**Kick-off: small deep-sea survey robot**

Our survey crews work from crewed submersibles and need something small to send where the vehicle can't safely go. I want a legged underwater robot that swims, glides and crawls on the seabed. We build and repair our own field equipment and need five a year.

**Use**
- Sea water at 2 °C, down to 10,000 m; IP68.
- A preset programme runs the dive, without a pilot link. It carries no payload.
- It changes between swimming and crawling by itself within 5 s.
- It crawls at least 1 m a minute on firm sediment. What it glides on must not snag on rocks ahead while it crawls.
- One charge gives 25 minutes of swimming or 15 minutes of crawling.

**Handling**
- The submersible carries it on our 2 mm braided cord. The pilot must be able to find it in the dark.
- Mass in air is 1,500 g, with any fluids.
- In sea water it sinks, but weighs no more than 50 g, and hangs within 10° of level.
- It fits a basket 450 mm wide, 350 mm long and 260 mm high in every posture, without the cord.

**Power and safety**
- The supply is 12.8 V, to suit our chargers. It charges without being opened.
- Nothing may move by accident on deck. Anyone must be able to make it dead from outside, without tools.

**Upkeep and cost**
- The ship's technician replaces a failed actuator with hand tools and a soldering kit.
- Parts and workshop time should stay near €5,000 a robot. At five a year, that leaves little for tooling.

Processes and suppliers are open.

## Design

**1. Let the sea's pressure in**

At 10,000 m the pressure is about 1,050 kg/m³ × 9.81 × 10,000 m = 103 MPa. A titanium tube of 60 mm bore, just wide enough for the batteries, needs a wall of 1.5 × 103 × 30 / 800 = 5.8 mm. At 120 mm long it weighs about 640 g before its ends, over 40 % of the mass allowance, and its machining strains the cost aim.

I fill the electronics cabin with silicone oil instead. A latex sac, 40 × 84 × 37 mm, passes the sea's pressure to it, so a printed cabin with 2 mm walls is enough. The robot holds 261 g of oil, about 272 cm³. If pressure and cold shrink that by a tenth, the sac gives up 27 of its 61 cm³. The board carries only parts without voids.

**2. Move without shaft seals**

Six oil-filled motors would need six housings and shaft seals. I use nickel-titanium coils, which shorten when heated: 0.6 mm wire in an oil-filled silicone hose. Ten coils do everything: four tilt the side modules, four swing the legs and two fold the fins. I take 5 N steady and 10 N brief pull per coil, to be tested.

A coil holds a position only while hot, at about 11 W. The legs and modules are therefore held by silicone crosses whose arms are too long for their frames. Each cross snaps between two stops and stays there without power.

**3. One pair of hubs for walking and swimming**

Separate drives for legs and tail would add coils and leads. Each side module instead has two opposed hubs, 68 mm apart, with a leg on each; the rear hub also carries a tail fin. Modules hang for crawling and lie level for swimming.

- **Paddle hubs, ±19.5°.** A coil on 30 mm levers gives 5 × 30 × cos 19.5° = 141 N·mm at either end. Snapping a hub takes about 55, plus 37 from the cold opposing coil. Closed, the coil is 68 − 2 × 30 × sin 19.5° = 48 mm long, which 18 turns of 2.5 mm hose just allow. The crosses are the only bearings.
- **Module tilt, 0 to 90°.** The coils hook on 21 mm from the axis, where the worst starting lever is 15 mm. The brief 10 N gives 150 N·mm against about 123 for cross, cold coil and module. The steady 5 N would not do. Two 2 mm steel pins carry each module.
- **Knee and ankle.** Both are passive. The knee bends 28° inward, and the ankle tilts 34° each way to lay the sole flat. Pin, slot and horn stops carry their loads.

The leg is 42 mm to the knee and the shin 20 mm. With the legs fully spread, about 20 mm stays clear under the cabin. Raked teeth on the 38 × 30 mm feet grip one way. A foot sweeps 41 mm, so two strokes at 0.45 beats a second give at most 37 mm/s.

**4. Fins that draw back**

Fixed fins would lead with rays pointing 53° forward. Each fin has four carbon rays taped on to latex film. A coil pulls a cap back 17 mm along a glass-fibre rod, which shortens a row of five silicone cells, while links turn the rays by 75, 55, 25 and 10°. All four then trail aft.

The return spring gives 2.5 N spread and 3.3 N folded (0.048 N/mm × 52.5 and 69.5 mm). With 0.6 N from the cells, the coil's 5 N must overcome 3.9 N. There is no latch: staying folded costs 22 W for both fins. They fold only while the modules hang, out of the rays' way.

**5. Nearly weightless, and level**

Two milled blocks of syntactic foam, 315 cm³ each at 608 kg/m³, sit in a free-flooding float above the decks. The foam is rated to 116 MPa. The cabin hangs low, which keeps the robot upright. Spare chassis holes take trim weights. The cord is knotted under the upper deck, so the float shells never carry the robot.

**6. Power, leads and a dead robot on deck**

Two 1.3 Ah packs of three high-voltage cells give 12.8 V charged and about 30 Wh. Four 26 J pulses a beat take 4 × 26 × 0.45 = 47 W; with electronics and losses I allow 55 W. Folded fins raise that to about 80 W.

Pulling a magnetic key from its holster opens the main switch. Separately, an arming plug has two bare pins, and the coils stay off until sea water joins them. Its socket also takes the charger. As spray might join the pins too, the programme also keeps the coils off until the pins have stayed joined for longer than a launch takes, begins that wait afresh whenever they fall dry, and keeps the coils off from the end of the dive until the key has been out. The wait's length has to be worked out with the crews, and it costs a little charge. A red lamp marks the robot.

Twenty coil leads and two for the lamp leave one 22-way plug through a potted port, with slack at the moving joints. The sequence is timed, so there are no position sensors.

**7. Making five a year**

- **Printed resin:** cabin, lid, float shells, frames, levers, legs, feet, hinges, ray holders and links. This needs no tooling; sockets open upward and pin bores stand upright where roundness matters.
- **Sintered PA12:** tail-fin brackets and their thin-ribbed clamps.
- **Cast silicone:** crosses and fin cells, as constant sections in simple moulds.
- **Laser-cut:** 4 mm acrylic chassis, acrylic pack tray, NBR gasket, latex film and PET tail fins.
- **Routed phenolic laminate:** both decks.
- **Turned:** acetal spacers and oil plugs, acrylic posts.
- **Milled and drilled:** foam blocks, stepped for a flat cutter.
- **Wound stainless wire:** return springs.
- **Circuit board:** four-layer FR4.
- **Bought:** coils with terminals, packs, connectors, rods, sac, oil, cord, pins and screws.

**8. Assembly and service**

1. Bolt centre posts and hinge brackets to the chassis.
2. Pot the leads, fit packs and tray, and plug in the board with the lid hanging 65 mm down. Close the lid and screw the cabin to the chassis.
3. Build the side modules, pin them to their hinges and add the tilt units.
4. Fit spout and sac. Fill with oil, nose down, until it runs clear at the bleed port.
5. Build the fins on the lower deck and the float on the upper one. Join the decks and set them, with their posts, on the chassis.
6. Splice the leads. Fit the arming plug, then the key, test each channel under water and trim.

To change a coil, unsnap its two nylon studs, cut the leads and splice the new ones under glued sleeves. For a fin coil, the decks must come apart first.

**9. Check against the brief**

| Target | Verdict |
|---|---|
| 10,000 m, 2 °C, IP68 | To be tested; foam rated to 116 MPa against 103 |
| Preset programme, no payload | No payload carried; the timed programme is to be tested |
| Gait change in 5 s | To be tested; 0.75 s tilt + 1.5 s fold = 2.25 s planned; how long the fin coils cool before spreading has to be worked out |
| Crawl 1 m/min | To be tested; 2.2 m/min without slip, which weight alone can't prevent |
| No snagging ahead | To be tested; folded rays point 22 to 59° aft, but the fan still stands out sideways and its film hangs slack, so a tighter fold has to be worked out |
| 25 min swimming, 15 min crawling | To be tested cold; 32 min, and 22 min with fins folded, at rated capacity |
| 2 mm cord, findable in the dark | Cord met: 2 mm in a 2.5 mm hole; lamp's range to be tested, and it must move, as the upper deck hides it from above |
| 1,500 g in air | **Missed**: about 1,673 g estimated |
| At most 50 g in water, within 10° of level | To be tested; about 30 g and 4° estimated, but the oil's 27 cm³ shrinkage alone makes that 58 g at depth; foam and trim must be worked out for the denser water there |
| 450 × 350 × 260 mm | Met; about 385 × 284 × 230 mm, with the fins half folded for the width and a foot tilted for the height |
| 12.8 V, charged closed | Closed: met, through the arming plug's socket; the full charge is to be worked out, as a diode takes part of the charger's 12.8 V |
| Safe on deck, dead without tools | Dead: met with the key out; with it in, whether spray or a film of water can bridge the arming pins for longer than the wait is to be tested. Even unpowered, 55 N·mm / 62 mm = 0.9 N on a foot snaps a leg over; the lock this needs isn't in the model yet |
| Coil change aboard | To be tested; needs two splices and, for a fin coil, parting the decks |
| €5,000 | Not costed; parts and hours must be priced before release; oil compensation, printing and simple moulds serve it |

Foam, oil and packs alone make 883 g, and less foam would make the robot heavier in water. A sac twice as wide would add 62 g with its oil, and take only about 5 g off the weight in water. The robot is still 173 g too heavy; can the buyer's crews work with that?

Weak spots remain. At 30 g in water, the feet share only 0.29 N to grip with. Moving 1.67 kg by 41 mm in a 0.28 s snap takes 2 × 1.67 × 0.041 / 0.28² = 1.7 N, so the stroke must be slower or the feet grip better. The tilt coils work at 0.6 × 29.7 / (π × 4.8² × 9) = 2.7 % shear strain, high for long life, though only at gait changes; their life is to be tested. The paddle beat depends on coils cooling in time, so a tank test comes first.

The model that follows doesn't have the leg lock, a lamp that shows from above or the length of the coils' launch wait yet. I won't release it before these work and the buyer has answered on mass.

design.py (build123d, millimetres) builds the pieces and their assembly, and ends with product, the parts list, where each made piece names the folder of its shop programs. Its other words: bodies: what moves as one, the first standing still; joins: how the copies of a body hold; joints: a tree, each at 0 in the pose drawn; stops: copies that meet at the end of a range; loops: pins that close a linkage; springs: their two ends; cables: drawn only; order: each copy with the way it comes from, and how far; show: about six seconds of the product at work; slings: cloth or cord fast to two bodies; yearly: how many are made in a year; spec: the ratings, loads, sizes and flows of such a product; drives: what moves each axis; balances: it walks, flies, swims or balances. Part 1 of 3:

FILE: design.py
"""Deep-sea robot that swims, glides and crawls on shape-memory coils and bistable silicone crosses.

x is across, the nose points to -y. Heights named _Z count from the two morph axes.
A side module has axes of its own: x along it, y toward its hinge, z (named _W) outward.
"""
import functools
import math

from build123d import *


SIDES = LEFT, RIGHT = -1, 1
ENDS = FRONT, REAR = -1, 1
TILT = {LEFT: 35, RIGHT: 41}  # of each module from hanging straight down
AXIS_Z = 73.8  # morph axes over the floor
MORPH_X, MORPH_RANGE = 42, 90
SWING, SPREAD = 19.5, 15.5  # of a paddle hub from its middle: each way, and as it stands

# Holes for screws and pins
SMALL_PILOT, SMALL_CLEAR = 1.3, 2.0  # 1.7 tapping screws
PILOT, CLEAR = 1.7, 2.5  # 2.2 tapping screws and M2
M3_CLEAR = 3.4
PIN_D, PIN_SEAT, PIN_RUN = 2, 2.2, 2.3  # glued, and running

# Float
FLOAT_A, FLOAT_C, FLOAT_Z, FLOAT_WALL = 56, 27.5, 91, 1.6
FLOAT_Y, NOSE, TAIL, FULLNESS = (-69, 56), 30, 27, 2.3
SEAM_Y, SEAM_W, LAP, LAP_PLAY = -5, 1.5, 5, 0.2
NIPPLE_D, NIPPLE_Y, FLOOD_D = 7, 96, 4
FLOAT_FEET = [(x, y) for y in (-54, 36) for x in (-20, 20)]
# Two halves of 315 cm3 at 608 kg/m3 leave the robot about 30 g heavier than sea water, and it hangs within 4 degrees of level.
FOAM_STEPS, FOAM_Z = [(53.9, 25.4, 62.5), (50.5, 24, 72.5), (39.5, 18.8, 80.5)], 69.5  # half width, half height, length
FOAM_Y = sum(FLOAT_Y) / 2
LINE_Y, LINE_D, LINE_TOP = -12, 2, 166  # the line goes on up to the submersible

# Decks and their posts
DECK_T, LOWER_Z, SPACER_H = 2, 43, 16
LOWER_TOP = LOWER_Z + DECK_T
UPPER_Z = LOWER_TOP + SPACER_H
DECK_HALF, DECK_FRONT, DECK_SHOULDER, DECK_REAR, DECK_STERN = 52, -76, 66, 100, 18
DECK_FRONT_R, DECK_R = 18, 10
SPACERS = [(-41, -69), (41, -69), (-42, 66), (42, 66), (0, 93)]
SPACER_D, POST_D = 4.5, 6
SPACER_TAP, POST_TAP = 5, 9
DECK_WINDOW, DECK_WINDOW_Y = (24, 12), 68  # lets the leads up between the decks
EDGE_HOLES = [(s * (DECK_HALF - 3.5), y) for s in SIDES for y in range(-56, 61, 29)]
LAMP_AT, LAMP = (28, -70.5), (15, 5, 5)

# Chassis
CHASSIS_Z, CHASSIS_T = 2, 4
CHASSIS_TOP = CHASSIS_Z + CHASSIS_T
CHASSIS_HALF, CHASSIS_NOSE_HALF, CHASSIS_Y, CHASSIS_WINGS = 37, 25.5, (-83, 78), (-60, 40)
GRID_PITCH, GRID_D = 9, 3
POST_H = LOWER_Z - CHASSIS_TOP

# Cabin
CABIN_W, CABIN_H, CABIN_L, CABIN_Y, CABIN_WALL, CABIN_R = 50, 74, 122, 2, 2, 5
RIM, RIM_T, RIM_BOSS, LID_T, SPIGOT_H = 5, 3.5, 6.5, 2.5, 3.2
GASKET_W, GASKET_T, GASKET_SQUEEZE = 1.8, 2, 0.45  # in a groove of the lid, inside the screws
LID_Z = CHASSIS_Z - CABIN_H
LID_TOP = LID_Z + LID_T
RIM_Z = LID_TOP + GASKET_T - GASKET_SQUEEZE
ROOF_Z = CHASSIS_Z - CABIN_WALL
LID_SCREWS = [*[(x, CABIN_Y + y) for x in (-27.5, 27.5) for y in (-54, -18, 18, 54)], *[(0, CABIN_Y + y) for y in (-63.5, 63.5)]]
COLUMNS, COLUMN_D = [(x, CABIN_Y + y) for y in (-40.5, 40.5) for x in (-19, 19)], 7.6
PACK, PACK_X, PACK_Z, PACK_PLAY = (22, 72, 38), 11.3, -52, 0.5  # three pouch cells and their protection board
TRAY, TRAY_T, TRAY_NOTCH, TRAY_WINDOW = (45, 88), 2, (24, 10), (28, 50)
BOARD_W, BOARD_L, BOARD_R, BOARD_T, BOARD_Z, PARTS_H = 42, 117, 2, 1.6, -65.5, 5.3
BOARD_TOP = BOARD_Z + BOARD_T
BOARD_SCREWS = [(s * x, y) for x, y in ((17.5, -50), (17.5, 35), (14, 57.5)) for s in SIDES]
XT60, XT60_PITCH, XT60_HOLE, XT60_X, XT60_Y, XT60_PLUG_H = (8.2, 15.5, 16), 7.2, 4.5, 5, -45, 8
SOCKET_Y, WAYS, WAY_PITCH = 51, 11, 3  # Micro-Fit+, 2 x 11 ways
SOCKET_RIB, SOCKET_RIB_PITCH = (33, 1.5), 7.5  # two ribs of the lid bear the board under that socket
SOCKET, PLUG, PLUG_DEPTH, PLUG_GRIP = (36.6, 7.4, 9.9), (33.8, 8.3, 7.5), 6.5, 0.02
HARNESS_Y, WELL, WELL_TOP = 52, (35, 7), 7  # potted way out for the leads
LEAD_D = 1.2
LID_DROP = 65  # every lead to the board has slack for the lid to hang that far under the cabin, with all plugs in the open
# The rear wall has a wet-mate socket, for the charger or for the arming plug whose two bare pins feel the water, and a bleed port
REAR_WALL, PORT_BOSS, SERVICE_Z, BLEED_Z = CABIN_Y + CABIN_L / 2, 6, -13, -34
SERVICE_SHANK, SERVICE_HEAD, ARMING_L, CONTACT = (10, 8), (15, 10), 16, (2, 7)  # diameter, length
CONTACTS = [(x, y) for x in (-2.5, 2.5) for y in (-2.5, 2.5)]
GUIDE_PIN, GUIDE_AT = (1.5, 8), (0, -5)  # longer than the contacts, it lets arming plug and charger in one way only
ELECTRODE, ELECTRODE_PITCH = (2, 2), 6
# Main switch: a magnet in a key, which clips into a holster on the rear wall, 11 mm from a Hall switch on the board
KEY_X, KEY_Z, KEY_W, KEY_L, KEY_PLAY, KEY_GRIP, MAGNET, MAGNET_SINK = 9, -56, 9, 13, 0.2, (15, 12, 3), (6, 3), 0.5
HOLSTER_L, JAW_W, JAW_T, CATCH, CATCH_AT = 12, 7, 1.2, 0.5, 10.5  # the key goes in and out with 11 N
HEADER, HEADER_AT, HEADER_PITCH, HEADER_PLUG_H = (9.9, 4.5, 6), (15.2, -43.7), 2, 2  # JST PH, 4 ways

# Oil sac
SAC, SAC_Y, SAC_Z, SAC_WALL = (20, 42, 18.7), -10, 24.5, 0.5  # lightly squeezed between chassis and deck
PORT_Y, OIL_BORE, PORT_D, PORT_TOP = 40.5, 3, 6.5, 15  # the cabin's oil nipple
SPOUT_D, SPOUT_Y, RISER_D = 13, (-5.5, 9.5), 10
STEM_D, STEM_L, BEAD_D, BEAD_L = 7, 7, 7.6, 2  # the sac's neck is tied on behind the bead
NECK_D, NECK_BORE = 8.4, 6.9
TIE_W, TIE_T, TIE_HEAD = 2.5, 1, (5, 4.7, 3.6)
PLUG_THREAD, PLUG_PITCH, PLUG_LENGTH, PLUG_HEAD = 5, 0.8, 6.4, (12, 4)  # M5 fill and bleed plugs
INSERT, RING, RING_SEAT, RELIEF = (7.1, 5.8), (7, 1.5), 1.15, (3.8, 1.6)  # the insert over its knurl; the O-ring lies on the resin round it
RELIEF_END = RING_SEAT - 0.1 + RELIEF[1]

# Coils: nickel-titanium wire in an oil-filled hose. The crimp, the hose's end and the lead's end are sealed in a nylon terminal,
# whose split stud snaps into a seat and swivels there
WIRE_D, COIL_BORE, HOSE_ID, HOSE_OD, COIL_END, COIL_FLAT, STUB = 0.6, 4.2, 1.5, 2.5, 2, 50, 1.3
COIL_R = (COIL_BORE + WIRE_D) / 2
MORPH_TURNS, PADDLE_TURNS, FIN_TURNS = 9, 18, 22
# The alloys, by the degrees C over which they contract at their working load; they let go 25 lower. The paddles' is hot, so that it resets within half a beat
ALLOY = {MORPH_TURNS: (50, 60), PADDLE_TURNS: (85, 95), FIN_TURNS: (50, 60)}
STUD_D, STUD_SEAT, STUD_SLIT, BARB, EYE_D = 3, 3.3, 1, (3.9, 2, 0.9), 7  # barb: across, wide, long
COLLAR, TERMINAL_HEAD, COIL_DROP = (4.2, 1), (3.8, 4.3), 5  # the coil's axis lies that far off the seat's face
COLLAR_TOE = 1.3  # the collar runs on that far toward the coil, and keeps its pull from tilting the stud out

# Crosses and the hubs that grip them
ARM_T, ARROW_BARB, ARROW_L, SOCKET_PLAY = 3, 0.85, 2, 0.05
LIP, LIP_T, LIP_LEAD = 0.5, 1, 0.6  # each arrow snaps under a lip round its socket's mouth, and stands on the socket's floor
DRAIN_W, PADDLE_DRAIN, MORPH_DRAIN = 0.8, 1, 2.5  # a slot past each socket's tip and through its floor lets the arrow seat on its flanks, and air and water out
# By how much each arm is too long for its frame. A paddle hub then snaps at 55 N mm and presses on either stop with 53, against 37 from
# a cold coil; a morph hub snaps at 91 N mm and presses on either stop with 46, against 22 from a cold coil and 10 from the module's weight and feet.
PADDLE_SQUEEZE, MORPH_SQUEEZE = 2.5, 4
PADDLE_BOW, MORPH_BOW, BOW_ROOT = 2.7, 2.8, 3.6  # by how much a fitted arm bows when its hub lies on a stop, and from where
PEG_D, PEG_R, CAP_D, CAP_T = 4.2, 4.9, 18, 2
LEVER_T, LEVER_W, SPARE_D, SPARE_PITCH = 3, 6, 1.2, 2.5

# Morph units
FRAME, FRAME_WALL, FRAME_Y, FRAME_DEPTH = 32, 2.5, -86, 12
MORPH_NECK, MORPH_SHANK, MORPH_CROSS_T, MORPH_CROSS_Y = 12.5, 3, 10, FRAME_Y + LIP_T
MORPH_LEVER_Y, MORPH_ARM, MORPH_EYE = -72, 26, 21
FRAME_SCREWS = [(19.5, -78), (19.5, -67)]
CENTRE_ARM, CENTRE_X, CENTRE_W, CENTRE_FOOT_T = 20, 2.3, 11, 3
CENTRE_BOLTS = [(-7.5, -64.5), (7.5, -64.5)]
MID_Z = CHASSIS_Z + CHASSIS_T / 2

# Side modules
MODULE_Y, HUB_X, HUB_DROP = -11, 34, 33
MODULE_HALF, WINDOW_W, WINDOW_H, RAIL_T, MULLION_T = 56, 42, 33, 2.5, 1.2
BACK_W, FACE_W, FLANGE_T, FLANGE_H = 3, 19, 3, 8.5
FLANGE_HOLES, FLANGE_DROP = range(10, 51, 8), 9.5
PADDLE_NECK, PADDLE_SHANK, PADDLE_CROSS_T, PADDLE_CROSS_W, PADDLE_ARM = 17, 4.5, 14, FACE_W - LIP_T, 30
DISC_D, RING_R, RING_HOLES, LEVER_FACE_W = 20, 8, 18, 24
STOP_L, STOP_TOP = 4, LEVER_FACE_W - 0.5  # lugs on the rails end the paddles' swing
HINGE_X, KNUCKLE_D, LEAF_L, BRACKET_L = 38, 7, 8, 18
HEEL, BRIDGE = (4, 5, 7.5), (1.5, 4.8, 2.3)  # a leaf lies on its bracket's heel when it hangs and under its bridge when level
BRACKET_X, BRACKET_PITCH, BRACKET_T = 33, 12, 4
POSTS = [(s * BRACKET_X, MODULE_Y + e * (HINGE_X + BRACKET_PITCH / 2)) for s in SIDES for e in ENDS]
BRACKET_BOLTS = [(s * BRACKET_X, MODULE_Y + e * (HINGE_X - BRACKET_PITCH / 2)) for s in SIDES for e in ENDS]

# Legs
LEG_L, LEG_W, LEG_T, LEG_DISC_T, LEG_SPLAY, LEG_HOLE = 42, 6.6, 6, 2, 9, 71
KNEE_BEND, KNEE_D, KNEE_T, KNEE_STOP_R = 28, 14, 2.2, 4.6
SHIN_L, SHIN_W, ANKLE_H, LUG_T = 20, 6, 3.5, 2.4
FOOT_L, FOOT_W, FOOT_T, TEETH, TOOTH_H = 38, 30, 2.5, 12, 1.5
ANKLE_STOP, HORN, HORN_T = 34, (2.5, 6.5), 4.8  # the shin's flank lands flat on a horn of the foot, between these distances from the pin
ANKLE_POSE = {FRONT: 29, REAR: 14}

# Tail fins
FIN_HUB_T, FIN_BAR_X, FIN_BAR_W, FIN_BAR_T, FIN_ROOT = 4, 24, 6, 4.5, 28
TAIL_L, TAIL_UP, TAIL_DOWN, TAIL_T, CLAMP_T = 72, 34, 12, 0.3, 1.5
FIN_SCREWS = (7, 21)

# Pectoral fins: a row of five cells a side, with a ray on the centres of the first four
ROW_X, ROW_FRONT, CELL, CELLS, ROW_T, ROW_Z, ROW_H = 31, -56.5, 21, 5, 1.2, 47, 6
ROW_REAR, ROW_TOP = ROW_FRONT + CELL * CELLS, ROW_Z + ROW_H
ROW_TWIST, KNOB_D, KNOB_SEAT, KNOB_NECK, KNOB_SOCKET_D = 8, 2.7, 2.4, 3, 5.2
ROW_TRAVEL, FOLD_TIME, ROW_BLOCK_T, GLIDE = 17, 1.5, 4, 0.25
ANCHOR_SCREWS = [(ROW_X + x, ROW_REAR + 7.5) for x in (-6.5, 6.5)]
# The cap slides on a rod, and its toe in a slot of the lower deck, whose ends stop it
ROD_D, ROD_RUN, ROD_X, ROD_Z, ROD_Y, SLEEVE_W, SLEEVE_Y = 3, 3.3, 5, 50.2, (-73, 55), 6, (-68, -48)
TOE_D, TOE_RUN, SKID_D, TOE_AT = 3, 3.4, 6, (23, -61.5)
ROD_BRACKET, ROD_BRACKET_Y = (17, 6.5, 9), -71.75
FIN_COIL_X, FIN_COIL_Y, SHELF_Z = 12, {FRONT: -67, REAR: 54}, ROD_Z + COIL_DROP
SHELF_TOP = SHELF_Z + LEVER_T
# A spring on the rod spreads the fin and stretches the cold coil. The fin stays folded for as long as its coil is kept warm
SPRING_WIRE, SPRING_D, SPRING_COILS, SPRING_FREE, SPRING_L = 0.45, 4.5, 115, 150, ROW_REAR + 1 - SLEEVE_Y[1]
HOLDER_L, HOLDER_W, HOLDER_PEG_D, HOLDER_PEG_R, HOLDER_PAD = 23, 5, 3.2, 3, 11
# Each holder's tail pivots in the upper deck, which keeps the row straight. Links from the cap to the first holder, and from each to the next,
# close the fan from 101 to 37 degrees: the rays turn 75, 55, 25 and 10 degrees, and all four then trail aft
PIVOTS = [(22.5, -38.5), (18, -21.5), (5.5, -5), (5, 10.5)]
PIVOT_D, PIVOT_RUN, PIVOT_COLLAR, SHANK_W = 2.9, 3.2, 4.4, 5
LINK_L, LINK_W, LINK_T, LINK_Z = 19, 4.2, 2, SHELF_TOP + 0.15
LINK_IN, LINK_IN_ANGLE = (14, 13.5, 14, 13), -45  # from each pivot to the stud by which its holder is pushed, and the first one's bearing
LINK_OUT = [(10, -30), (6.5, -10), (5, -10)]  # distance and bearing of the stud by which it pushes the next
RAY_D, RAY_Z, RAY_SOCKET = 2, 57.5, 8
RAY_SWEEP, RAY_RISE, RAY_L = (-53, -23.5, 16, 48.5), (-17.5, -4.5, -6, 10), (138, 138, 120, 138)
TAPE_T, TAPE_HALF = 0.2, 6  # clear tape over each ray laps on to the film on both sides
FIRST_TAPE_FROM = 70  # the film is bonded only where it is taped; nearer the root it lies loose under the first ray, which slides inward as the fin folds
FILM_T, FILM_BED, FILM_ROOT_X = 0.5, 0.1, 68
FILM_EDGE = [(127, -160), (164, -129), (184, -75), (186, -15), (178, 45), (162, 98), (139, 124)]

X, Y, Z = Vector(1, 0, 0), Vector(0, 1, 0), Vector(0, 0, 1)
BASE = (Align.CENTER, Align.CENTER, Align.MIN)


def sin(angle):
    return math.sin(math.radians(angle))


def cos(angle):
    return math.cos(math.radians(angle))


def polar(radius, angle):
    return Vector(radius * cos(angle), radius * sin(angle))


def block(x, y, z, mode=Mode.ADD):
    """A block between two values each of x, y and z."""
    with Locations((min(x), min(y), min(z))):
        Box(abs(x[1] - x[0]), abs(y[1] - y[0]), abs(z[1] - z[0]), align=Align.MIN, mode=mode)


def boss(starts, way, d, length, mode=Mode.ADD):
    """A cylinder from each start along way."""
    with Locations(*[Plane(Vector(start), z_dir=way) for start in starts]):
        Cylinder(d / 2, length, align=BASE, mode=mode)


def holes(starts, way, d, depth):
    boss(starts, way, d, depth, Mode.SUBTRACT)


def at_z(points, z):
    return [(*tuple(point)[:2], z) for point in points]


def handed(part, side):
    """The piece for the right side as it is, or its mirror image for the left."""
    with BuildPart() as piece:
        add(part if side == RIGHT else part.mirror(Plane.YZ))
    return piece.part


def stretched(part, factors):
    return part.transform_geometry(Matrix([[factors[0], 0, 0, 0], [0, factors[1], 0, 0], [0, 0, factors[2], 0], [0, 0, 0, 1]]))


# ---------------------------------------------------------------- float

def dome(end, inset):
    """The nose or the tail of the float, made smaller all round by inset."""
    y, length = (FLOAT_Y[0], NOSE - inset) if end == FRONT else (FLOAT_Y[1], TAIL - inset)
    with BuildPart() as cap:
        for t in (0, 5, 12, 22, 33, 44, 55, 65, 74, 81, 86, 88.5):
            size = cos(t) ** (2 / FULLNESS)
            with BuildSketch(Plane.XZ.offset(-y - end * length * sin(t) ** (2 / FULLNESS))):
                Ellipse((FLOAT_A - inset) * size, (FLOAT_C - inset) * size)
        loft()
    return cap.part


def hull_ring(y, outer, inner):
    """The float's elliptical section between two depths under its skin."""
    with BuildSketch(Plane.XZ.offset(-y)) as ring:
        Ellipse(FLOAT_A - outer, FLOAT_C - outer)
        Ellipse(FLOAT_A - inner, FLOAT_C - inner, mode=Mode.SUBTRACT)
    return ring.sketch


def float_shell(end):
    foot_z, seat_z = UPPER_Z + DECK_T - FLOAT_Z, FOAM_Z - FLOAT_Z
    feet = [(x, y) for x, y in FLOAT_FEET if (y - SEAM_Y) * end > 0]
    dome_y, tail_y = FLOAT_Y[end == REAR], FLOAT_Y[1] + TAIL
    with BuildPart() as cap:
        add(dome(end, 0))
        if end == REAR:
            with BuildSketch():
                with BuildLine():
                    Polyline((NIPPLE_D / 2, NIPPLE_Y), (0, NIPPLE_Y), (0, tail_y - 7), (15, tail_y - 7))
                    RadiusArc((15, tail_y - 7), (NIPPLE_D / 2, NIPPLE_Y), 40)
                make_face()
            revolve(axis=Axis.Y)
        add(dome(end, FLOAT_WALL), mode=Mode.SUBTRACT)
        if end == REAR:
            holes([(0, NIPPLE_Y, 0)], -Y, FLOOD_D, 20)  # the shell floods freely
    with BuildPart() as shell:
        if end == FRONT:  # the lap: a rebate in the nose, a lip on the tail, and a groove between them
            extrude(hull_ring(dome_y, 0, FLOAT_WALL), amount=SEAM_Y - LAP - 0.3 - dome_y, dir=Y)
            extrude(hull_ring(SEAM_Y - SEAM_W, 0, (FLOAT_WALL - LAP_PLAY) / 2), amount=LAP + 0.3 - SEAM_W, dir=-Y)
            holes([(0, LINE_Y, -FLOAT_C - 1)], Z, LINE_D + 1, 2 * FLOAT_C + 2)
        else:
            extrude(hull_ring(SEAM_Y, 0, FLOAT_WALL), amount=dome_y - SEAM_Y, dir=Y)
            extrude(hull_ring(SEAM_Y, (FLOAT_WALL + LAP_PLAY) / 2, FLOAT_WALL), amount=LAP, dir=-Y)
        boss(at_z(feet, foot_z), Z, 7, seat_z - foot_z)
        holes(at_z(feet, foot_z), Z, PILOT, seat_z - foot_z)
        add(cap.part)
    return shell.part


def make_nose_shell():
    return float_shell(FRONT)


def make_tail_shell():
    return float_shell(REAR)


def foam_section(a, c):
    """An ellipse with a flat, on which the foam rests on the shells' feet."""
    with BuildSketch() as section:
        Ellipse(a, c)
        with Locations((0, FOAM_Z - FLOAT_Z)):
            Rectangle(2 * a, c, align=(Align.CENTER, Align.MAX), mode=Mode.SUBTRACT)
    return section.sketch


def make_buoyancy_block():
    """Half of the foam, standing on its inner end."""
    with BuildPart() as foam:
        for a, c, length in FOAM_STEPS:
            extrude(foam_section(a, c), amount=length, dir=Z)
        holes([(0, FLOAT_C, FOAM_Y - LINE_Y)], -Y, LINE_D + 2, 2 * FLOAT_C)
    return foam.part


def make_handling_line():
    with BuildPart() as line:
        Cylinder(LINE_D / 2, LINE_TOP - UPPER_Z, align=BASE)
        boss([(0, 0, 0)], -Z, 3 * LINE_D, 2 * LINE_D)  # stopper knot
        fillet([edge for edge in line.edges().filter_by(GeomType.CIRCLE) if edge.radius > LINE_D], 1.2)
    return line.part


# ---------------------------------------------------------------- decks and chassis

DECK_CORNERS = [(DECK_HALF, DECK_FRONT, DECK_FRONT_R), (DECK_HALF, DECK_SHOULDER, DECK_R), (DECK_STERN, DECK_REAR, DECK_R)]
UPPER_HOLES = {CLEAR: [*SPACERS, *FLOAT_FEET, (0, LINE_Y)], PIVOT_RUN: [(s * x, y) for s in SIDES for x, y in PIVOTS]}
LOWER_HOLES = {CLEAR: [*SPACERS, *EDGE_HOLES, *[(s * x, y) for s in SIDES for x, y in ANCHOR_SCREWS], (0, ROD_BRACKET_Y)], M3_CLEAR: POSTS}


def outline(corners):
    """A symmetric face through the corners (x, y, radius) of its right half."""
    corners = [*corners, *[(-x, y, r) for x, y, r in reversed(corners)]]
    with BuildSketch() as face:
        Polygon(*[corner[:2] for corner in corners], align=None)
        for x, y, radius in corners:
            fillet(face.vertices().sort_by_distance((x, y, 0))[0], radius)
    return face.sketch


def deck(hole_table, windows):
    with BuildPart() as plate:
        extrude(outline(DECK_CORNERS), amount=DECK_T, dir=Z)
        for d, places in hole_table.items():
            holes(at_z(places, 0), Z, d, DECK_T)
        if windows:
            with BuildSketch():
                with Locations((0, DECK_WINDOW_Y)):
                    RectangleRounded(*DECK_WINDOW, 4)
                with Locations(*[(s * TOE_AT[0], TOE_AT[1] + ROW_TRAVEL / 2) for s in SIDES]):
                    SlotOverall(ROW_TRAVEL + TOE_D, TOE_RUN, rotation=90)
            extrude(amount=DECK_T, mode=Mode.SUBTRACT)
    return plate.part


def make_upper_deck():
    return deck(UPPER_HOLES, windows=False)


def make_lower_deck():
    return deck(LOWER_HOLES, windows=True)


def standoff(d, length, thread, tap):
    """A round post, tapped at both ends."""
    core = {2: 1.6, 3: 2.5}[thread]
    with BuildPart() as post:
        Cylinder(d / 2, length, align=BASE)
        chamfer(post.edges().filter_by(GeomType.CIRCLE), 0.3)
        holes([(0, 0, 0)], Z, thread, tap)
        holes([(0, 0, length)], -Z, thread, tap)
        holes([(0, 0, 0)], Z, core, length)
    return post.part


def make_spacer():
    return standoff(SPACER_D, SPACER_H, 2, SPACER_TAP)


def make_post():
    return standoff(POST_D, POST_H, 3, POST_TAP)


CHASSIS_CORNERS = [(CHASSIS_NOSE_HALF, CHASSIS_Y[0], 3), (CHASSIS_NOSE_HALF, CHASSIS_WINGS[0], 2), (CHASSIS_HALF, CHASSIS_WINGS[0], 3), (CHASSIS_HALF, CHASSIS_WINGS[1], 3),
                   (CHASSIS_NOSE_HALF + 3, CHASSIS_WINGS[1] + 8, 3), (CHASSIS_NOSE_HALF + 3, CHASSIS_Y[1], 6)]
CHASSIS_WINDOW = (WELL[0] + 5, WELL[1] + 5)
CHASSIS_HOLES = [*[(x, y, M3_CLEAR) for x, y in POSTS + BRACKET_BOLTS + CENTRE_BOLTS], *[(x, y, GRID_D) for x, y in COLUMNS],
                 *[(s * x, y, GRID_D) for s in SIDES for x, y in FRAME_SCREWS], (0, PORT_Y, PORT_D + 0.5)]
CHASSIS_HOLES += [(x, y, GRID_D) for x in range(-3 * GRID_PITCH, 3 * GRID_PITCH + 1, GRID_PITCH) for y in range(CHASSIS_Y[0] + 7, CHASSIS_Y[1] - 4, GRID_PITCH)  # spare holes for trim weights
                  if all(math.hypot(x - u, y - v) > 5.5 + d / 2 for u, v, d in CHASSIS_HOLES) and abs(y - HARNESS_Y) > 11 and (abs(x) < 20 or CHASSIS_WINGS[0] + 6 < y < CHASSIS_WINGS[1])]


def make_chassis():
    with BuildPart() as plate:
        with BuildSketch():
            add(outline(CHASSIS_CORNERS))
            for x, y, d in CHASSIS_HOLES:
                with Locations((x, y)):
                    Circle(d / 2, mode=Mode.SUBTRACT)
            with Locations((0, HARNESS_Y)):
                RectangleRounded(*CHASSIS_WINDOW, 2, mode=Mode.SUBTRACT)
        extrude(amount=CHASSIS_T)
    return plate.part


def make_lamp():
    with BuildPart() as lamp:
        Box(*LAMP, align=BASE)
        fillet(lamp.edges().filter_by(Axis.X).group_by(Axis.Z)[-1], 2)
    return lamp.part


# ---------------------------------------------------------------- cabin

def cabin_plan(grow, z):
    with BuildSketch(Plane.XY.offset(z)) as plan:
        with Locations((0, CABIN_Y)):
            RectangleRounded(CABIN_W + 2 * grow, CABIN_L + 2 * grow, CABIN_R + grow)
    return plan.sketch


def plug_seat(mouth):
    """An oil port that faces aft: the O-ring's seat, the glued insert's bore and the way through."""
    holes([mouth], -Y, RING[0] + 2 * RING[1] + 0.2, RING_SEAT)
    holes([mouth], -Y, INSERT[0] + 0.2, RING_SEAT + INSERT[1])
    holes([mouth], -Y, OIL_BORE, RING_SEAT + INSERT[1] + 2)


def pack_seats(mode):
    """Four columns that take the tray's and the chassis's screws, and ribs that keep the packs down"""
    inner = CABIN_W / 2 - CABIN_WALL
    boss(at_z(COLUMNS, PACK_Z), Z, COLUMN_D, ROOF_Z - PACK_Z, mode)
    for x, y in COLUMNS:
        block((x, math.copysign(inner, x)), (y - 2, y + 2), (PACK_Z, ROOF_Z), mode)
        rib = y - math.copysign(18, y)
        block((math.copysign(5, x), math.copysign(inner, x)), (rib - 1, rib + 1), (PACK_Z + PACK[2] + PACK_PLAY, ROOF_Z), mode)


def key_catches(depth):
    """Two ridges with 45 degree flanks, which reach that far into the key's sides. The key's tip is at y = 0."""
    reach = depth + KEY_PLAY
    with BuildSketch() as ridges:
        for s in SIDES:
            flank = KEY_W / 2 + KEY_PLAY
            Polygon(*[(s * x, CATCH_AT + y) for x, y in ((flank, -reach), (flank, reach), (flank - reach, 0))][::s], align=None)
    return ridges.sketch


def holster():
    """Two rails guide the key, and two springy jaws hold it."""
    inner, length = KEY_W / 2 + KEY_PLAY, (REAR_WALL, REAR_WALL + HOLSTER_L)
    for s in SIDES:
        block((KEY_X - JAW_W / 2, KEY_X + JAW_W / 2), length, (KEY_Z + s * inner, KEY_Z + s * (inner + CABIN_WALL)))
        block((KEY_X + s * inner, KEY_X + s * (inner + JAW_T)), length, (KEY_Z - JAW_W / 2, KEY_Z + JAW_W / 2))
    extrude(Pos(KEY_X, REAR_WALL, KEY_Z - JAW_W / 2) * key_catches(CATCH), amount=JAW_W, dir=Z)


def make_switch_key():
    with BuildPart() as key:
        block((-KEY_W / 2, KEY_W / 2), (0, KEY_L), (-KEY_W / 2, KEY_W / 2))
        chamfer(key.edges().group_by(Axis.Y)[0], 0.8)
        extrude(key_catches(CATCH + 0.1), amount=KEY_W / 2, both=True, mode=Mode.SUBTRACT)
        with BuildSketch():
            with Locations((0, KEY_L + KEY_GRIP[1] / 2)):
                RectangleRounded(*KEY_GRIP[:2], 3)
                Circle(2, mode=Mode.SUBTRACT)  # eye for a lanyard
        extrude(amount=KEY_GRIP[2] / 2, both=True)
        holes([(0, 0, 0)], Y, MAGNET[0] + 0.2, MAGNET[1] + MAGNET_SINK)  # the glue covers the magnet
    return key.part


def make_key_magnet():
    with BuildPart() as magnet:
        Cylinder(MAGNET[0] / 2, MAGNET[1], align=BASE)
    return magnet.part


def make_cabin():
    with BuildPart() as cabin:
        extrude(cabin_plan(0, RIM_Z), amount=CHASSIS_Z - RIM_Z)
        extrude(cabin_plan(RIM, RIM_Z), amount=RIM_T)
        boss(at_z(LID_SCREWS, RIM_Z), Z, RIM + 0.2, RIM_BOSS)
        extrude(cabin_plan(-CABIN_WALL, RIM_Z), amount=ROOF_Z - RIM_Z, mode=Mode.SUBTRACT)
        pack_seats(Mode.ADD)
        with BuildSketch(Plane.XY.offset(CHASSIS_Z)):
            with Locations((0, HARNESS_Y)):
                RectangleRounded(WELL[0] + 4, WELL[1] + 4, 2.5)
        extrude(amount=WELL_TOP - CHASSIS_Z)
        extrude(well_plan(ROOF_Z), amount=WELL_TOP - ROOF_Z, mode=Mode.SUBTRACT)
        boss([(0, PORT_Y, CHASSIS_Z)], Z, PORT_D, PORT_TOP - CHASSIS_Z)
        chamfer(cabin.edges().group_by(Axis.Z)[-1], 0.5)
        holes([(0, PORT_Y, ROOF_Z)], Z, OIL_BORE, PORT_TOP - ROOF_Z)
        boss([(0, REAR_WALL, z) for z in (SERVICE_Z, BLEED_Z)], Y, SERVICE_HEAD[0], PORT_BOSS)
        holes([(0, REAR_WALL + PORT_BOSS, SERVICE_Z)], -Y, SERVICE_SHANK[0] + 0.2, PORT_BOSS + CABIN_WALL)
        plug_seat((0, REAR_WALL + PORT_BOSS, BLEED_Z))
        holster()
        holes(at_z(COLUMNS, CHASSIS_Z), -Z, PILOT, 7.5)
        holes(at_z(COLUMNS, PACK_Z), Z, PILOT, 7.5)
        holes(at_z(LID_SCREWS, RIM_Z), Z, PILOT, RIM_BOSS)
    return cabin.part


def well_plan(z):
    with BuildSketch(Plane.XY.offset(z)) as plan:
        with Locations((0, HARNESS_Y)):
            RectangleRounded(*WELL, 1)
    return plan.sketch


def way_at(column, row, y=HARNESS_Y):
    """Where a lead stands in the potting, or in the plug at y: column -5 to 5, row FRONT or REAR."""
    return column * WAY_PITCH, y + row * WAY_PITCH / 2


def make_potting():
    with BuildPart() as resin:
        extrude(well_plan(ROOF_Z), amount=WELL_TOP - ROOF_Z)
        holes(at_z([way_at(c - WAYS // 2, row) for c in range(WAYS) for row in ENDS], ROOF_Z), Z, LEAD_D, WELL_TOP - ROOF_Z)
    return resin.part


def make_lid():
    with BuildPart() as lid:
        extrude(cabin_plan(RIM, LID_Z), amount=LID_T)
        chamfer(lid.edges().group_by(Axis.Z)[0], 0.5)
        extrude(cabin_plan(RIM, LID_TOP), amount=RIM_Z - LID_TOP)  # the cabin's rim is screwed down on this land
        extrude(cabin_plan(0.6, LID_TOP), amount=RIM_Z - LID_TOP, mode=Mode.SUBTRACT)
        extrude(cabin_plan(-CABIN_WALL - 0.3, LID_TOP), amount=SPIGOT_H)
        chamfer(lid.edges().group_by(Axis.Z)[-1], 0.5)
        extrude(cabin_plan(-CABIN_WALL - 1.8, LID_TOP), amount=SPIGOT_H, mode=Mode.SUBTRACT)
        boss(at_z(BOARD_SCREWS, LID_TOP), Z, 5.5, BOARD_Z - LID_TOP)
        with Locations(*[(0, SOCKET_Y + e * SOCKET_RIB_PITCH / 2, LID_TOP) for e in ENDS]):
            Box(*SOCKET_RIB, BOARD_Z - LID_TOP, align=BASE)
        holes(at_z(BOARD_SCREWS, BOARD_Z), -Z, PILOT, 5)
        holes(at_z(LID_SCREWS, LID_Z), Z, CLEAR, RIM_Z - LID_Z)
    return lid.part


def make_gasket():
    with BuildPart() as gasket:
        extrude(cabin_plan((GASKET_W - CABIN_WALL) / 2, 0), amount=GASKET_T)
        extrude(cabin_plan((-GASKET_W - CABIN_WALL) / 2, 0), amount=GASKET_T, mode=Mode.SUBTRACT)
    return gasket.part


def make_pack_tray():
    with BuildPart() as tray:
        with BuildSketch():
            with Locations((0, CABIN_Y)):
                RectangleRounded(*TRAY, 3)
                RectangleRounded(*TRAY_WINDOW, 4, mode=Mode.SUBTRACT)
            with Locations((0, CABIN_Y - TRAY[1] / 2)):
                RectangleRounded(TRAY_NOTCH[0], 2 * TRAY_NOTCH[1], 3, mode=Mode.SUBTRACT)
            with Locations(*COLUMNS):
                Circle(CLEAR / 2, mode=Mode.SUBTRACT)
        extrude(amount=TRAY_T)
    return tray.part


def make_battery_pack():
    with BuildPart() as pack:
        Box(*PACK, align=BASE)
        fillet(pack.edges().filter_by(Axis.Y), 2.5)
    return pack.part


def make_control_board():
    with BuildPart() as board:
        with BuildSketch():
            with Locations((0, CABIN_Y)):
                RectangleRounded(BOARD_W, BOARD_L, BOARD_R)
            with Locations(*BOARD_SCREWS):
                Circle(CLEAR / 2, mode=Mode.SUBTRACT)
            with Locations((0, XT60_Y)):
                with GridLocations(2 * XT60_X, XT60_PITCH, 2, 2):
                    Circle(XT60_HOLE / 2, mode=Mode.SUBTRACT)
        extrude(amount=BOARD_T)
    return board.part


def make_battery_socket():
    with BuildPart() as socket:  # XT60, male
        Box(*XT60, align=BASE)
        chamfer(socket.edges().filter_by(Axis.Z).group_by(Axis.Y)[0], 2)
        block((-3, 3), (-5.5, 6.5), (XT60[2] - 7.5, XT60[2]), Mode.SUBTRACT)
    return socket.part


def make_battery_plug():
    with BuildPart() as plug:  # XT60, female
        Box(*XT60[:2], XT60_PLUG_H, align=BASE)
        chamfer(plug.edges().filter_by(Axis.Z).group_by(Axis.Y)[0], 2)
        block((-3 - PLUG_GRIP, 3 + PLUG_GRIP), (-5.5, 6.5), (-7.3, 0))
    return plug.part


def make_harness_socket():
    with BuildPart() as socket:
        Box(*SOCKET, align=BASE)
        block((-PLUG[0] / 2, PLUG[0] / 2), (-2.9, 2.9), (SOCKET[2] - PLUG_DEPTH - 0.2, SOCKET[2]), Mode.SUBTRACT)
    return socket.part


def make_harness_plug():
    with BuildPart() as plug:
        Box(*PLUG, align=BASE)
        block((-PLUG[0] / 2, PLUG[0] / 2), (-2.9 - PLUG_GRIP, 2.9 + PLUG_GRIP), (-PLUG_DEPTH, 0))
        block((-1.7, 1.7), (PLUG[1] / 2 - 0.2, PLUG[1] / 2 + 1.2), (-4, 5))  # latch
    return plug.part


def make_service_header():
    with BuildPart() as header:
        Box(*HEADER, align=BASE)
        block((0.6 - HEADER[0] / 2, HEADER[0] / 2 - 0.6), (-1.7, 1.7), (1.5, HEADER[2]), Mode.SUBTRACT)
    return header.part


def make_service_plug():
    with BuildPart() as plug:
        Box(*HEADER[:2], HEADER_PLUG_H, align=BASE)
        block((0.6 - HEADER[0] / 2, HEADER[0] / 2 - 0.6), (-1.7 - PLUG_GRIP, 1.7 + PLUG_GRIP), (1.7 - HEADER[2], 0))
    return plug.part


def make_service_socket():
    with BuildPart() as socket:
        Cylinder(SERVICE_HEAD[0] / 2, SERVICE_HEAD[1], align=BASE)
        chamfer(socket.edges().group_by(Axis.Z)[-1], 0.8)
        boss([(0, 0, 0)], -Z, *SERVICE_SHANK)
        holes(at_z(CONTACTS, SERVICE_HEAD[1]), -Z, CONTACT[0], CONTACT[1] + 0.5)
        holes(at_z([GUIDE_AT], SERVICE_HEAD[1]), -Z, GUIDE_PIN[0] + 0.2, GUIDE_PIN[1] + 0.5)
    return socket.part


def make_arming_plug():
    with BuildPart() as plug:
        Cylinder(SERVICE_HEAD[0] / 2, ARMING_L, align=BASE)
        fillet(plug.edges().group_by(Axis.Z)[-1], 3)
        boss(at_z(CONTACTS, 0), -Z, CONTACT[0] + 2 * PLUG_GRIP, CONTACT[1])
        boss(at_z([GUIDE_AT], 0), -Z, *GUIDE_PIN)
        chamfer(plug.edges().group_by(Axis.Z)[0], 0.4)
        boss([(s * ELECTRODE_PITCH / 2, 0, ARMING_L) for s in SIDES], Z, *ELECTRODE)
    return plug.part


# ---------------------------------------------------------------- oil sac

def sac_body(inset):
    """An ellipsoid about the origin, with its poles fore and aft."""
    with BuildPart() as ball:
        Sphere(10, rotation=(90, 0, 0))
    return stretched(ball.part.rotate(Axis.Y, 90), [(r - inset) / 10 for r in SAC])


NECK_END = PORT_Y + SPOUT_Y[0] - SAC_Y


def make_oil_sac():
    outside, inside = sac_body(0), sac_body(SAC_WALL)
    with BuildPart() as sac:
        add(outside)
        boss([(0, NECK_END, 0)], -Y, NECK_D, STEM_L)
        add(inside, mode=Mode.SUBTRACT)
        holes([(0, NECK_END, 0)], -Y, NECK_BORE, STEM_L + 1)
    return sac.part


def make_sac_oil():
    with BuildPart() as oil:
        add(sac_body(SAC_WALL + 0.1))
        block((-SAC[0], SAC[0]), (NECK_END - STEM_L - 0.2, SAC[1]), (-SAC[2], SAC[2]), Mode.SUBTRACT)
    return oil.part


def make_cabin_oil():
    """All of the cabin's room, but for the gaps between the packs and between the board's parts."""
    bottom = LID_TOP + SPIGOT_H + 0.2
    with BuildPart() as oil:
        extrude(cabin_plan(-CABIN_WALL, bottom), amount=ROOF_Z - bottom)
        block((-CABIN_W, CABIN_W), (CABIN_Y - PACK[1] / 2, CABIN_Y + PACK[1] / 2), (PACK_Z, PACK_Z + PACK[2]), Mode.SUBTRACT)
        block((-CABIN_W, CABIN_W), (CABIN_Y - TRAY[1] / 2, CABIN_Y + TRAY[1] / 2), (PACK_Z - TRAY_T - 2, PACK_Z), Mode.SUBTRACT)
        block((-BOARD_W / 2, BOARD_W / 2), (CABIN_Y - BOARD_L / 2, CABIN_Y + BOARD_L / 2), (bottom, BOARD_TOP + PARTS_H), Mode.SUBTRACT)
        block((-XT60_X - XT60[0] / 2, XT60_X + XT60[0] / 2), (XT60_Y - XT60[1] / 2, XT60_Y + XT60[1] / 2), (bottom, BOARD_TOP + XT60[2] + XT60_PLUG_H), Mode.SUBTRACT)
        block((-SOCKET[0] / 2, SOCKET[0] / 2), (SOCKET_Y - PLUG[1] / 2, SOCKET_Y + PLUG[1] / 2 + 1.2), (bottom, BOARD_TOP + SOCKET[2] + PLUG[2]), Mode.SUBTRACT)
        with Locations((*HEADER_AT, bottom)):
            Box(*HEADER[:2], BOARD_TOP + HEADER[2] + HEADER_PLUG_H - bottom, align=BASE, mode=Mode.SUBTRACT)
        pack_seats(Mode.SUBTRACT)
    return oil.part


def make_spout():
    """Glued over the cabin's nipple, it stands on the chassis; the sac's stem points forward and the fill port aft."""
    front, mouth = (Vector(0, y, SAC_Z) for y in SPOUT_Y)
    with BuildPart() as spout:
        boss([front], Y, SPOUT_D, SPOUT_Y[1] - SPOUT_Y[0])
        boss([front], -Y, STEM_D, STEM_L)
        boss([front - Y * STEM_L], Y, BEAD_D, BEAD_L)
        chamfer(spout.edges().group_by(Axis.Y)[0], 0.8)
        boss([(0, 0, CHASSIS_TOP)], Z, RISER_D, SAC_Z - CHASSIS_TOP)
        holes([(0, 0, CHASSIS_TOP)], Z, PORT_D + 0.2, PORT_TOP + 0.2 - CHASSIS_TOP)
        holes([(0, 0, SAC_Z)], -Z, OIL_BORE - 0.2, SAC_Z - PORT_TOP)
        holes([front - Y * STEM_L], Y, OIL_BORE, STEM_L + SPOUT_Y[1] - SPOUT_Y[0])
        plug_seat(mouth)
    return spout.part


def make_sac_tie():
    inner = NECK_D / 2 - 0.1
    with BuildPart() as tie:
        with BuildSketch():
            Circle(inner + TIE_T)
            Circle(inner, mode=Mode.SUBTRACT)
        extrude(amount=TIE_W / 2, both=True)
        with Locations((0, inner + 0.2 + TIE_HEAD[2] / 2, 0)):
            Box(TIE_HEAD[0], TIE_HEAD[2], TIE_HEAD[1])
    return tie.part


def make_fill_plug():
    with BuildPart() as plug:
        Cylinder(PLUG_HEAD[0] / 2, PLUG_HEAD[1], align=BASE)
        boss([(0, 0, 0)], -Z, PLUG_THREAD, RING_SEAT - 0.1)
        boss([(0, 0, 0)], -Z, RELIEF[0], PLUG_LENGTH)
        boss([(0, 0, -PLUG_LENGTH)], Z, PLUG_THREAD, PLUG_LENGTH - RELIEF_END)
        chamfer(plug.edges().group_by(Axis.Z)[0], 0.5)
    return plug.part


def make_insert():
    with BuildPart() as insert:
        Cylinder(INSERT[0] / 2, INSERT[1], align=BASE)
        Hole(PLUG_THREAD / 2)
    return insert.part


def make_o_ring():
    with BuildPart() as ring:
        Torus(sum(RING) / 2, RING[1] / 2)
    return ring.part


# ---------------------------------------------------------------- coils

def coil_path(length, turns):
    """A coil along z, in half turns. Each end begins with a flat arc on the +x side, which lies in its terminal."""
    pitch = (length - 2 * COIL_END) / (turns - 1)
    half = Edge.make_helix(pitch, pitch / 2, COIL_R)
    wound = [half.rotate(Axis.Z, 180 * k).translate((0, 0, COIL_END + (k - 1) * pitch / 2)) for k in range(1, 2 * turns - 1)]
    with BuildLine() as end:
        flat = CenterArc((0, 0), COIL_R, 0, COIL_FLAT)
        Spline(flat @ 1, polar(COIL_R, 90 + COIL_FLAT / 2) + Z * 0.4 * COIL_END, wound[0] @ 0, tangents=(flat % 1, wound[0] % 0))
    return [*end.edges(), *wound, *[edge.rotate(Axis.X, 180).translate((0, 0, length)) for edge in end.edges()]]


def make_coil(length, turns):
    with BuildLine() as path:
        Line((COIL_R, -STUB, 0), (COIL_R, 0, 0))
        add(coil_path(length, turns))
        Line((COIL_R, 0, length), (COIL_R, STUB, length))
    with BuildPart() as coil:
        with BuildSketch(Plane((COIL_R, -STUB, 0), z_dir=Y)):
            Circle(WIRE_D / 2)
        sweep(path=path.wire())
    return coil.part


def make_hose(length, turns):
    with BuildPart() as hose:
        with BuildSketch(Plane((COIL_R, 0, 0), z_dir=Y)):
            Circle(HOSE_OD / 2)
            Circle(HOSE_ID / 2, mode=Mode.SUBTRACT)
        sweep(path=Wire(coil_path(length, turns)))
    return hose.part


def make_terminal():
    """Its stud stands along z from the seat's face, and its coil pulls along x."""
    grip = COIL_R - COIL_DROP
    with BuildPart() as terminal:
        with Locations((0, 0, LEVER_T + 0.1)):
            Cone(BARB[0] / 2, STUD_D / 2 - 0.2, BARB[2], align=BASE)
            Box(BARB[1], 2 * BARB[0], BARB[2], align=BASE, mode=Mode.INTERSECT)
        Cylinder(STUD_D / 2, LEVER_T + 0.1, align=BASE)
        with BuildSketch():
            SlotCenterPoint((COLLAR_TOE / 2, 0), (COLLAR_TOE, 0), COLLAR[0])
        extrude(amount=COLLAR[1], dir=-Z)
        boss([(0, 0, 0)], -Z, *TERMINAL_HEAD)
        block((-COLLAR[0], COLLAR[0]), (-STUD_SLIT / 2, STUD_SLIT / 2), (-COLLAR[1] / 2, 2 * LEVER_T), Mode.SUBTRACT)
        with BuildSketch(Plane.XZ):
            with Locations((0, grip)):
                Circle(HOSE_OD / 2)
        revolve(axis=Axis((0, 0, -COIL_DROP), X), revolution_arc=120, mode=Mode.SUBTRACT)
        holes([(0, 0, grip)], Y, WIRE_D + 0.02, STUB + 0.1)
    return terminal.part


# ---------------------------------------------------------------- crosses and hubs

def arm_line(grip, neck, twist, bow):
    """A curved arm, from between its pegs to its end on the diagonal."""
    inner, outer = polar(grip, 45 + twist), polar(neck, 45)
    middle = (inner + outer) / 2 + polar(bow, 135)
    return Edge.make_spline([inner, middle, outer], tangents=[polar(1, 45 + twist), polar(1, 45)])


def arms(line, thick):
    """Four arms of even thickness about the origin."""
    steps = [k / 10 for k in range(11)]
    with BuildSketch() as arm:
        with BuildLine():
            flanks = [Spline(*[line @ t + Z.cross(line % t) * s * thick / 2 for t in steps], tangents=(line % 0, line % 1)) for s in SIDES]
            Polyline(flanks[0] @ 0, flanks[0] @ 0 - line @ 0, flanks[1] @ 0 - line @ 0, flanks[1] @ 0)
            Line(flanks[0] @ 1, flanks[1] @ 1)
        make_face()
    with BuildSketch() as cross:
        with PolarLocations(0, 4):
            add(arm.sketch)
    return cross.sketch

def arrows(neck, shank, grow=0):
    """The four barbed ends, whose shanks start at that radius on the diagonals, made larger all round by grow."""
    half = [(neck - 1, ARM_T / 2 + grow), (neck + shank, ARM_T / 2 + grow), (neck + shank, ARM_T / 2 + ARROW_BARB + grow), (neck + shank + ARROW_L + grow, 0.4 + grow / 3)]
    with BuildSketch() as end:
        Polygon(*[(x, -y) for x, y in half], *reversed(half), align=None)
    return [end.face().rotate(Axis.Z, angle) for angle in range(45, 360, 90)]


def sockets(face, neck, shank, depth, drain):
    """Four sockets under that face of a frame, each with a lead-in and a lip at its mouth and a drain at its tip."""
    for seat, throat, mouth in zip(*[arrows(neck, shank, grow) for grow in (SOCKET_PLAY, -LIP, LIP_LEAD - LIP)]):
        extrude(face.offset(-LIP_T) * seat, amount=depth, dir=-face.z_dir, mode=Mode.SUBTRACT)
        loft([face * mouth, face.offset(-LIP_LEAD) * throat, face.offset(-LIP_T) * throat], ruled=True, mode=Mode.SUBTRACT)
    with BuildSketch() as slots:
        with PolarLocations(neck + shank + (ARROW_L + drain) / 2, 4, start_angle=45):
            Rectangle(ARROW_L + drain, DRAIN_W)
    extrude(face.offset(-LIP_T) * slots.sketch, amount=depth + LIP_T, dir=-face.z_dir, mode=Mode.SUBTRACT)


def fitted_cross(neck, shank, twist, bow, grow=0):
    """The section of a cross in its frame: a pinwheel, with its hub turned by twist."""
    with BuildSketch() as pinwheel:
        add(arms(arm_line(BOW_ROOT, neck - 0.5, twist, bow), ARM_T + 2 * grow))
        add(arrows(neck, shank, grow))
    return pinwheel.sketch


def chiral_cross(neck, shank, depth):
    """A silicone cross whose arms are too long for its frame, so that its hub snaps between two angles."""
    with BuildPart() as cross:
        with BuildSketch():  # drawn straight, as cast, and so into its sockets' ends by its squeeze
            with PolarLocations(0, 2, start_angle=45, angular_range=180):
                Rectangle(2 * neck, ARM_T)
            add(arrows(neck, shank))
        extrude(amount=depth / 2, both=True)
    return cross.part


def make_paddle_cross():
    return chiral_cross(PADDLE_NECK + PADDLE_SQUEEZE, PADDLE_SHANK, PADDLE_CROSS_T)


def make_morph_cross():
    return chiral_cross(MORPH_NECK + MORPH_SQUEEZE, MORPH_SHANK, MORPH_CROSS_T)


PEGS = [polar(PEG_R, angle) for angle in range(0, 360, 90)]


def make_hub_cap():
    with BuildPart() as cap:
        Cylinder(CAP_D / 2, CAP_T, align=BASE)
        chamfer(cap.edges().group_by(Axis.Z)[-1], 0.5)
        holes(PEGS, Z, SMALL_CLEAR, CAP_T)
    return cap.part


def lever_plan(arm, eye, disc):
    """A disc with two opposite arms, each with a terminal's seat and a row of spare holes."""
    spares = [arm - k * SPARE_PITCH for k in range(8)]
    with BuildSketch() as plan:
        SlotCenterToCenter(2 * arm, LEVER_W, rotation=90)
        Circle(disc / 2)
        fillet([v for v in plan.vertices() if abs(v.X) < LEVER_W and abs(v.Y) < disc], 5)
        with Locations((0, eye), (0, -eye)):
            Circle(EYE_D / 2)
            Circle(STUD_SEAT / 2, mode=Mode.SUBTRACT)
        with Locations(*[(0, e * y) for e in ENDS for y in spares if y > disc / 2 + 1 and abs(y - eye) > EYE_D / 2]):
            Circle(SPARE_D / 2, mode=Mode.SUBTRACT)
    return plan.sketch


def pegs(z, way, length):
    """Four pegs that stand in the crotches of a cross, with lead-ins and holes for the cap's screws."""
    boss(at_z(PEGS, z), way, PEG_D, length - 0.5)
    with Locations(*[Plane(Vector(p) + way * (length - 0.5), z_dir=way) for p in at_z(PEGS, z)]):
        Cone(PEG_D / 2, PEG_D / 2 - 0.5, 0.5, align=BASE)
    holes(at_z(PEGS, z + way.Z * length), -way, SMALL_PILOT, 5.5)


# ---------------------------------------------------------------- morph units

def morph_frame(side):
    half, rear = FRAME / 2, FRAME_Y + FRAME_DEPTH
    inboard, tab_rear = FRAME_SCREWS[0][0] - 6 - MORPH_X, FRAME_SCREWS[1][1] + 4
    window = FRAME - 2 * FRAME_WALL
    with BuildPart() as frame:
        with BuildSketch(Plane.XZ.offset(-rear)):
            RectangleRounded(FRAME, FRAME, 1.5)
            with BuildSketch(mode=Mode.SUBTRACT):
                Rectangle(window, window)
                Rectangle(2 * MORPH_NECK, 2 * MORPH_NECK, rotation=45, mode=Mode.INTERSECT)
        extrude(amount=FRAME_DEPTH)
        sockets(Plane.XZ.offset(-FRAME_Y), MORPH_NECK, MORPH_SHANK, MORPH_CROSS_T, MORPH_DRAIN)
        block((inboard, -half), (CHASSIS_Y[0], tab_rear), (CHASSIS_Z - 6.5, CHASSIS_Z))
        with BuildSketch(Plane.XZ.offset(-CHASSIS_Y[0])):  # gusset
            Polygon((inboard, CHASSIS_Z - 6.5), (-half, -half + 4), (-half, CHASSIS_Z - 6.5), align=None)
        extrude(amount=2.5, dir=Y)
        holes([(x - MORPH_X, y, CHASSIS_Z) for x, y in FRAME_SCREWS], -Z, PILOT, 6.5)
        for out, along in ((Z, X), (X, Z)):  # a pair of spare holes in the top and in the outer side
            holes([out * half + along * e * 1.5 + Y * (FRAME_Y + FRAME_DEPTH / 2) for e in ENDS], -out, SPARE_D, FRAME_WALL)
    return handed(frame.part, side)


def make_morph_frame_left():
    return morph_frame(LEFT)


def make_morph_frame_right():
    return morph_frame(RIGHT)


def morph_lever(side):
    """Its z points forward from its front face; the lug behind it lies against the module's flange."""
    shoulder = MORPH_LEVER_Y - MORPH_CROSS_Y - MORPH_CROSS_T
    screw_z = MORPH_LEVER_Y - MODULE_Y + FLANGE_HOLES[-1]
    lug = Plane.XY.rotated((0, 0, MORPH_RANGE / 2))
    with BuildPart() as lever:
        extrude(lever_plan(MORPH_ARM, MORPH_EYE, CAP_D), amount=LEVER_T, dir=-Z)
        boss([(0, 0, 0)], Z, CAP_D - 2, shoulder)
        pegs(shoulder, Z, MORPH_CROSS_T)
        with BuildSketch(lug):
            with Locations((0, -FLANGE_DROP)):
                Rectangle(2 * BACK_W, 8)
        extrude(amount=screw_z - 3.5)
        holes([lug.from_local_coords((BACK_W, -FLANGE_DROP, screw_z))], -lug.x_dir, PILOT, 2 * BACK_W)
    return handed(lever.part, side)


def make_morph_lever_left():
    return morph_lever(LEFT)


def make_morph_lever_right():
    return morph_lever(RIGHT)


def make_centre_post():
    """Stands on the chassis; a second one hangs under it."""
    eye_z, back = CENTRE_ARM - CHASSIS_T / 2, MORPH_LEVER_Y + LEVER_T
    with BuildPart() as post:
        with BuildSketch():
            with Locations((0, MORPH_LEVER_Y + 6)):
                RectangleRounded(24, 12, 1.5)
        extrude(amount=CENTRE_FOOT_T)
        block((-CENTRE_W / 2, CENTRE_W / 2), (MORPH_LEVER_Y, back), (0, eye_z + 7))
        with BuildSketch(Plane.YZ):  # gusset
            Polygon((back, CENTRE_FOOT_T), (back + 8, CENTRE_FOOT_T), (back, eye_z - 5), align=None)
        extrude(amount=1, both=True)
        holes(at_z(CENTRE_BOLTS, 0), Z, M3_CLEAR, CENTRE_FOOT_T)
        holes([(s * CENTRE_X, MORPH_LEVER_Y, eye_z) for s in SIDES], Y, STUD_SEAT, LEVER_T)
        holes([(s * CENTRE_X, MORPH_LEVER_Y, eye_z + z) for s in SIDES for z in (-4, 4)], Y, SPARE_D, LEVER_T)
    return post.part


# ---------------------------------------------------------------- side modules

def make_hinge_bracket():
    with BuildPart() as bracket:
        block((BRACKET_X - MORPH_X - 4, 0), (-BRACKET_L / 2, BRACKET_L / 2), (CHASSIS_Z - BRACKET_T, CHASSIS_Z))
        boss([(0, -BRACKET_L / 2, 0)], Y, KNUCKLE_D, BRACKET_L)
        block((0, BRIDGE[1]), (-BRACKET_L / 2, BRACKET_L / 2), (0, BACK_W + BRIDGE[2]))
        block((-KNUCKLE_D / 2 - 0.8, KNUCKLE_D), (-LEAF_L / 2 - 0.2, LEAF_L / 2 + 0.2), (-KNUCKLE_D, KNUCKLE_D), Mode.SUBTRACT)
        block(BRIDGE[:2], (-BRACKET_L / 2, BRACKET_L / 2), (BACK_W, BACK_W + BRIDGE[2]))
        block((-BACK_W - HEEL[0], -BACK_W), (-HEEL[1] / 2, HEEL[1] / 2), (-HEEL[2], CHASSIS_Z - BRACKET_T))
        holes([(0, -BRACKET_L / 2, 0)], Y, PIN_SEAT, BRACKET_L)
        holes([(BRACKET_X - MORPH_X, e * BRACKET_PITCH / 2, CHASSIS_Z) for e in ENDS], -Z, M3_CLEAR, BRACKET_T)
    return bracket.part


def make_hinge_leaf():
    with BuildPart() as leaf:
        boss([(-LEAF_L / 2, 0, 0)], X, 2 * BACK_W - 0.4, LEAF_L)
        block((-LEAF_L / 2, LEAF_L / 2), (0, -FLANGE_DROP), (-BACK_W, BACK_W))
        block((-7, 7), (4 - FLANGE_DROP, -4 - FLANGE_DROP), (-BACK_W, BACK_W))
        holes([(-LEAF_L / 2, 0, 0)], X, PIN_RUN, LEAF_L)
        holes([(e * FLANGE_HOLES.step / 2, -FLANGE_DROP, BACK_W) for e in ENDS], -Z, PILOT, 2 * BACK_W)
    return leaf.part


def make_paddle_frame():
    """Built about the middle of its two hubs."""
    rail, tip = WINDOW_H / 2 + RAIL_T, PADDLE_ARM + 3
    hubs, coil_w = [(e * HUB_X, 0) for e in ENDS], LEVER_FACE_W - LEVER_T - COIL_DROP
    with BuildPart() as frame:
        with BuildSketch(Plane.XY.offset(BACK_W)):
            Rectangle(2 * HUB_X + WINDOW_W + 2 * MULLION_T, 2 * rail)
            Rectangle(2 * HUB_X - WINDOW_W - 2 * MULLION_T, WINDOW_H, mode=Mode.SUBTRACT)
            with Locations(*hubs):
                Rectangle(WINDOW_W, WINDOW_H, mode=Mode.SUBTRACT)
            with BuildSketch():  # corner sockets
                with Locations(*hubs):
                    with GridLocations(28, 28, 2, 2):
                        RectangleRounded(10, 10, 1)
                    Rectangle(2 * PADDLE_NECK, 2 * PADDLE_NECK, rotation=45, mode=Mode.SUBTRACT)
        extrude(amount=FACE_W - BACK_W)
        for middle in at_z(hubs, FACE_W):
            sockets(Plane(middle), PADDLE_NECK, PADDLE_SHANK, PADDLE_CROSS_T, PADDLE_DRAIN)
        for e in ENDS:
            block((-MODULE_HALF, MODULE_HALF), (e * rail, e * (rail + FLANGE_H)), (BACK_W, BACK_W + FLANGE_T))
            holes([(s * x, e * (HUB_DROP - FLANGE_DROP), BACK_W) for s in SIDES for x in FLANGE_HOLES], Z, CLEAR, FLANGE_T)
            block((-6, 6), (e * (rail - RAIL_T), e * tip), (coil_w - 6, coil_w + 6))  # guide for the coil's middle
            block((-6, 6), (e * (PADDLE_ARM - 6), e * tip), (coil_w - 4.3, coil_w + 4.3), Mode.SUBTRACT)
            holes([(s * 1.5, e * y, coil_w + 6) for s in SIDES for y in (tip - 2, tip - 5, tip - 8)], -Z, SPARE_D, 2)
            with BuildSketch(Plane.XY.offset(FACE_W)):  # each lever's flank lands on a lug at either end of its swing
                for s in SIDES:
                    flank = [(HUB_X - (v * sin(SWING) + LEVER_W / 2) / cos(SWING), v) for v in (rail - RAIL_T, rail)]
                    lug = [*flank, (flank[0][0] - STOP_L, rail), (flank[0][0] - STOP_L, rail - RAIL_T)]
                    Polygon(*[(s * u, e * v) for u, v in lug][::s * e], align=None)
            extrude(amount=STOP_TOP - FACE_W, dir=Z)
    return frame.part
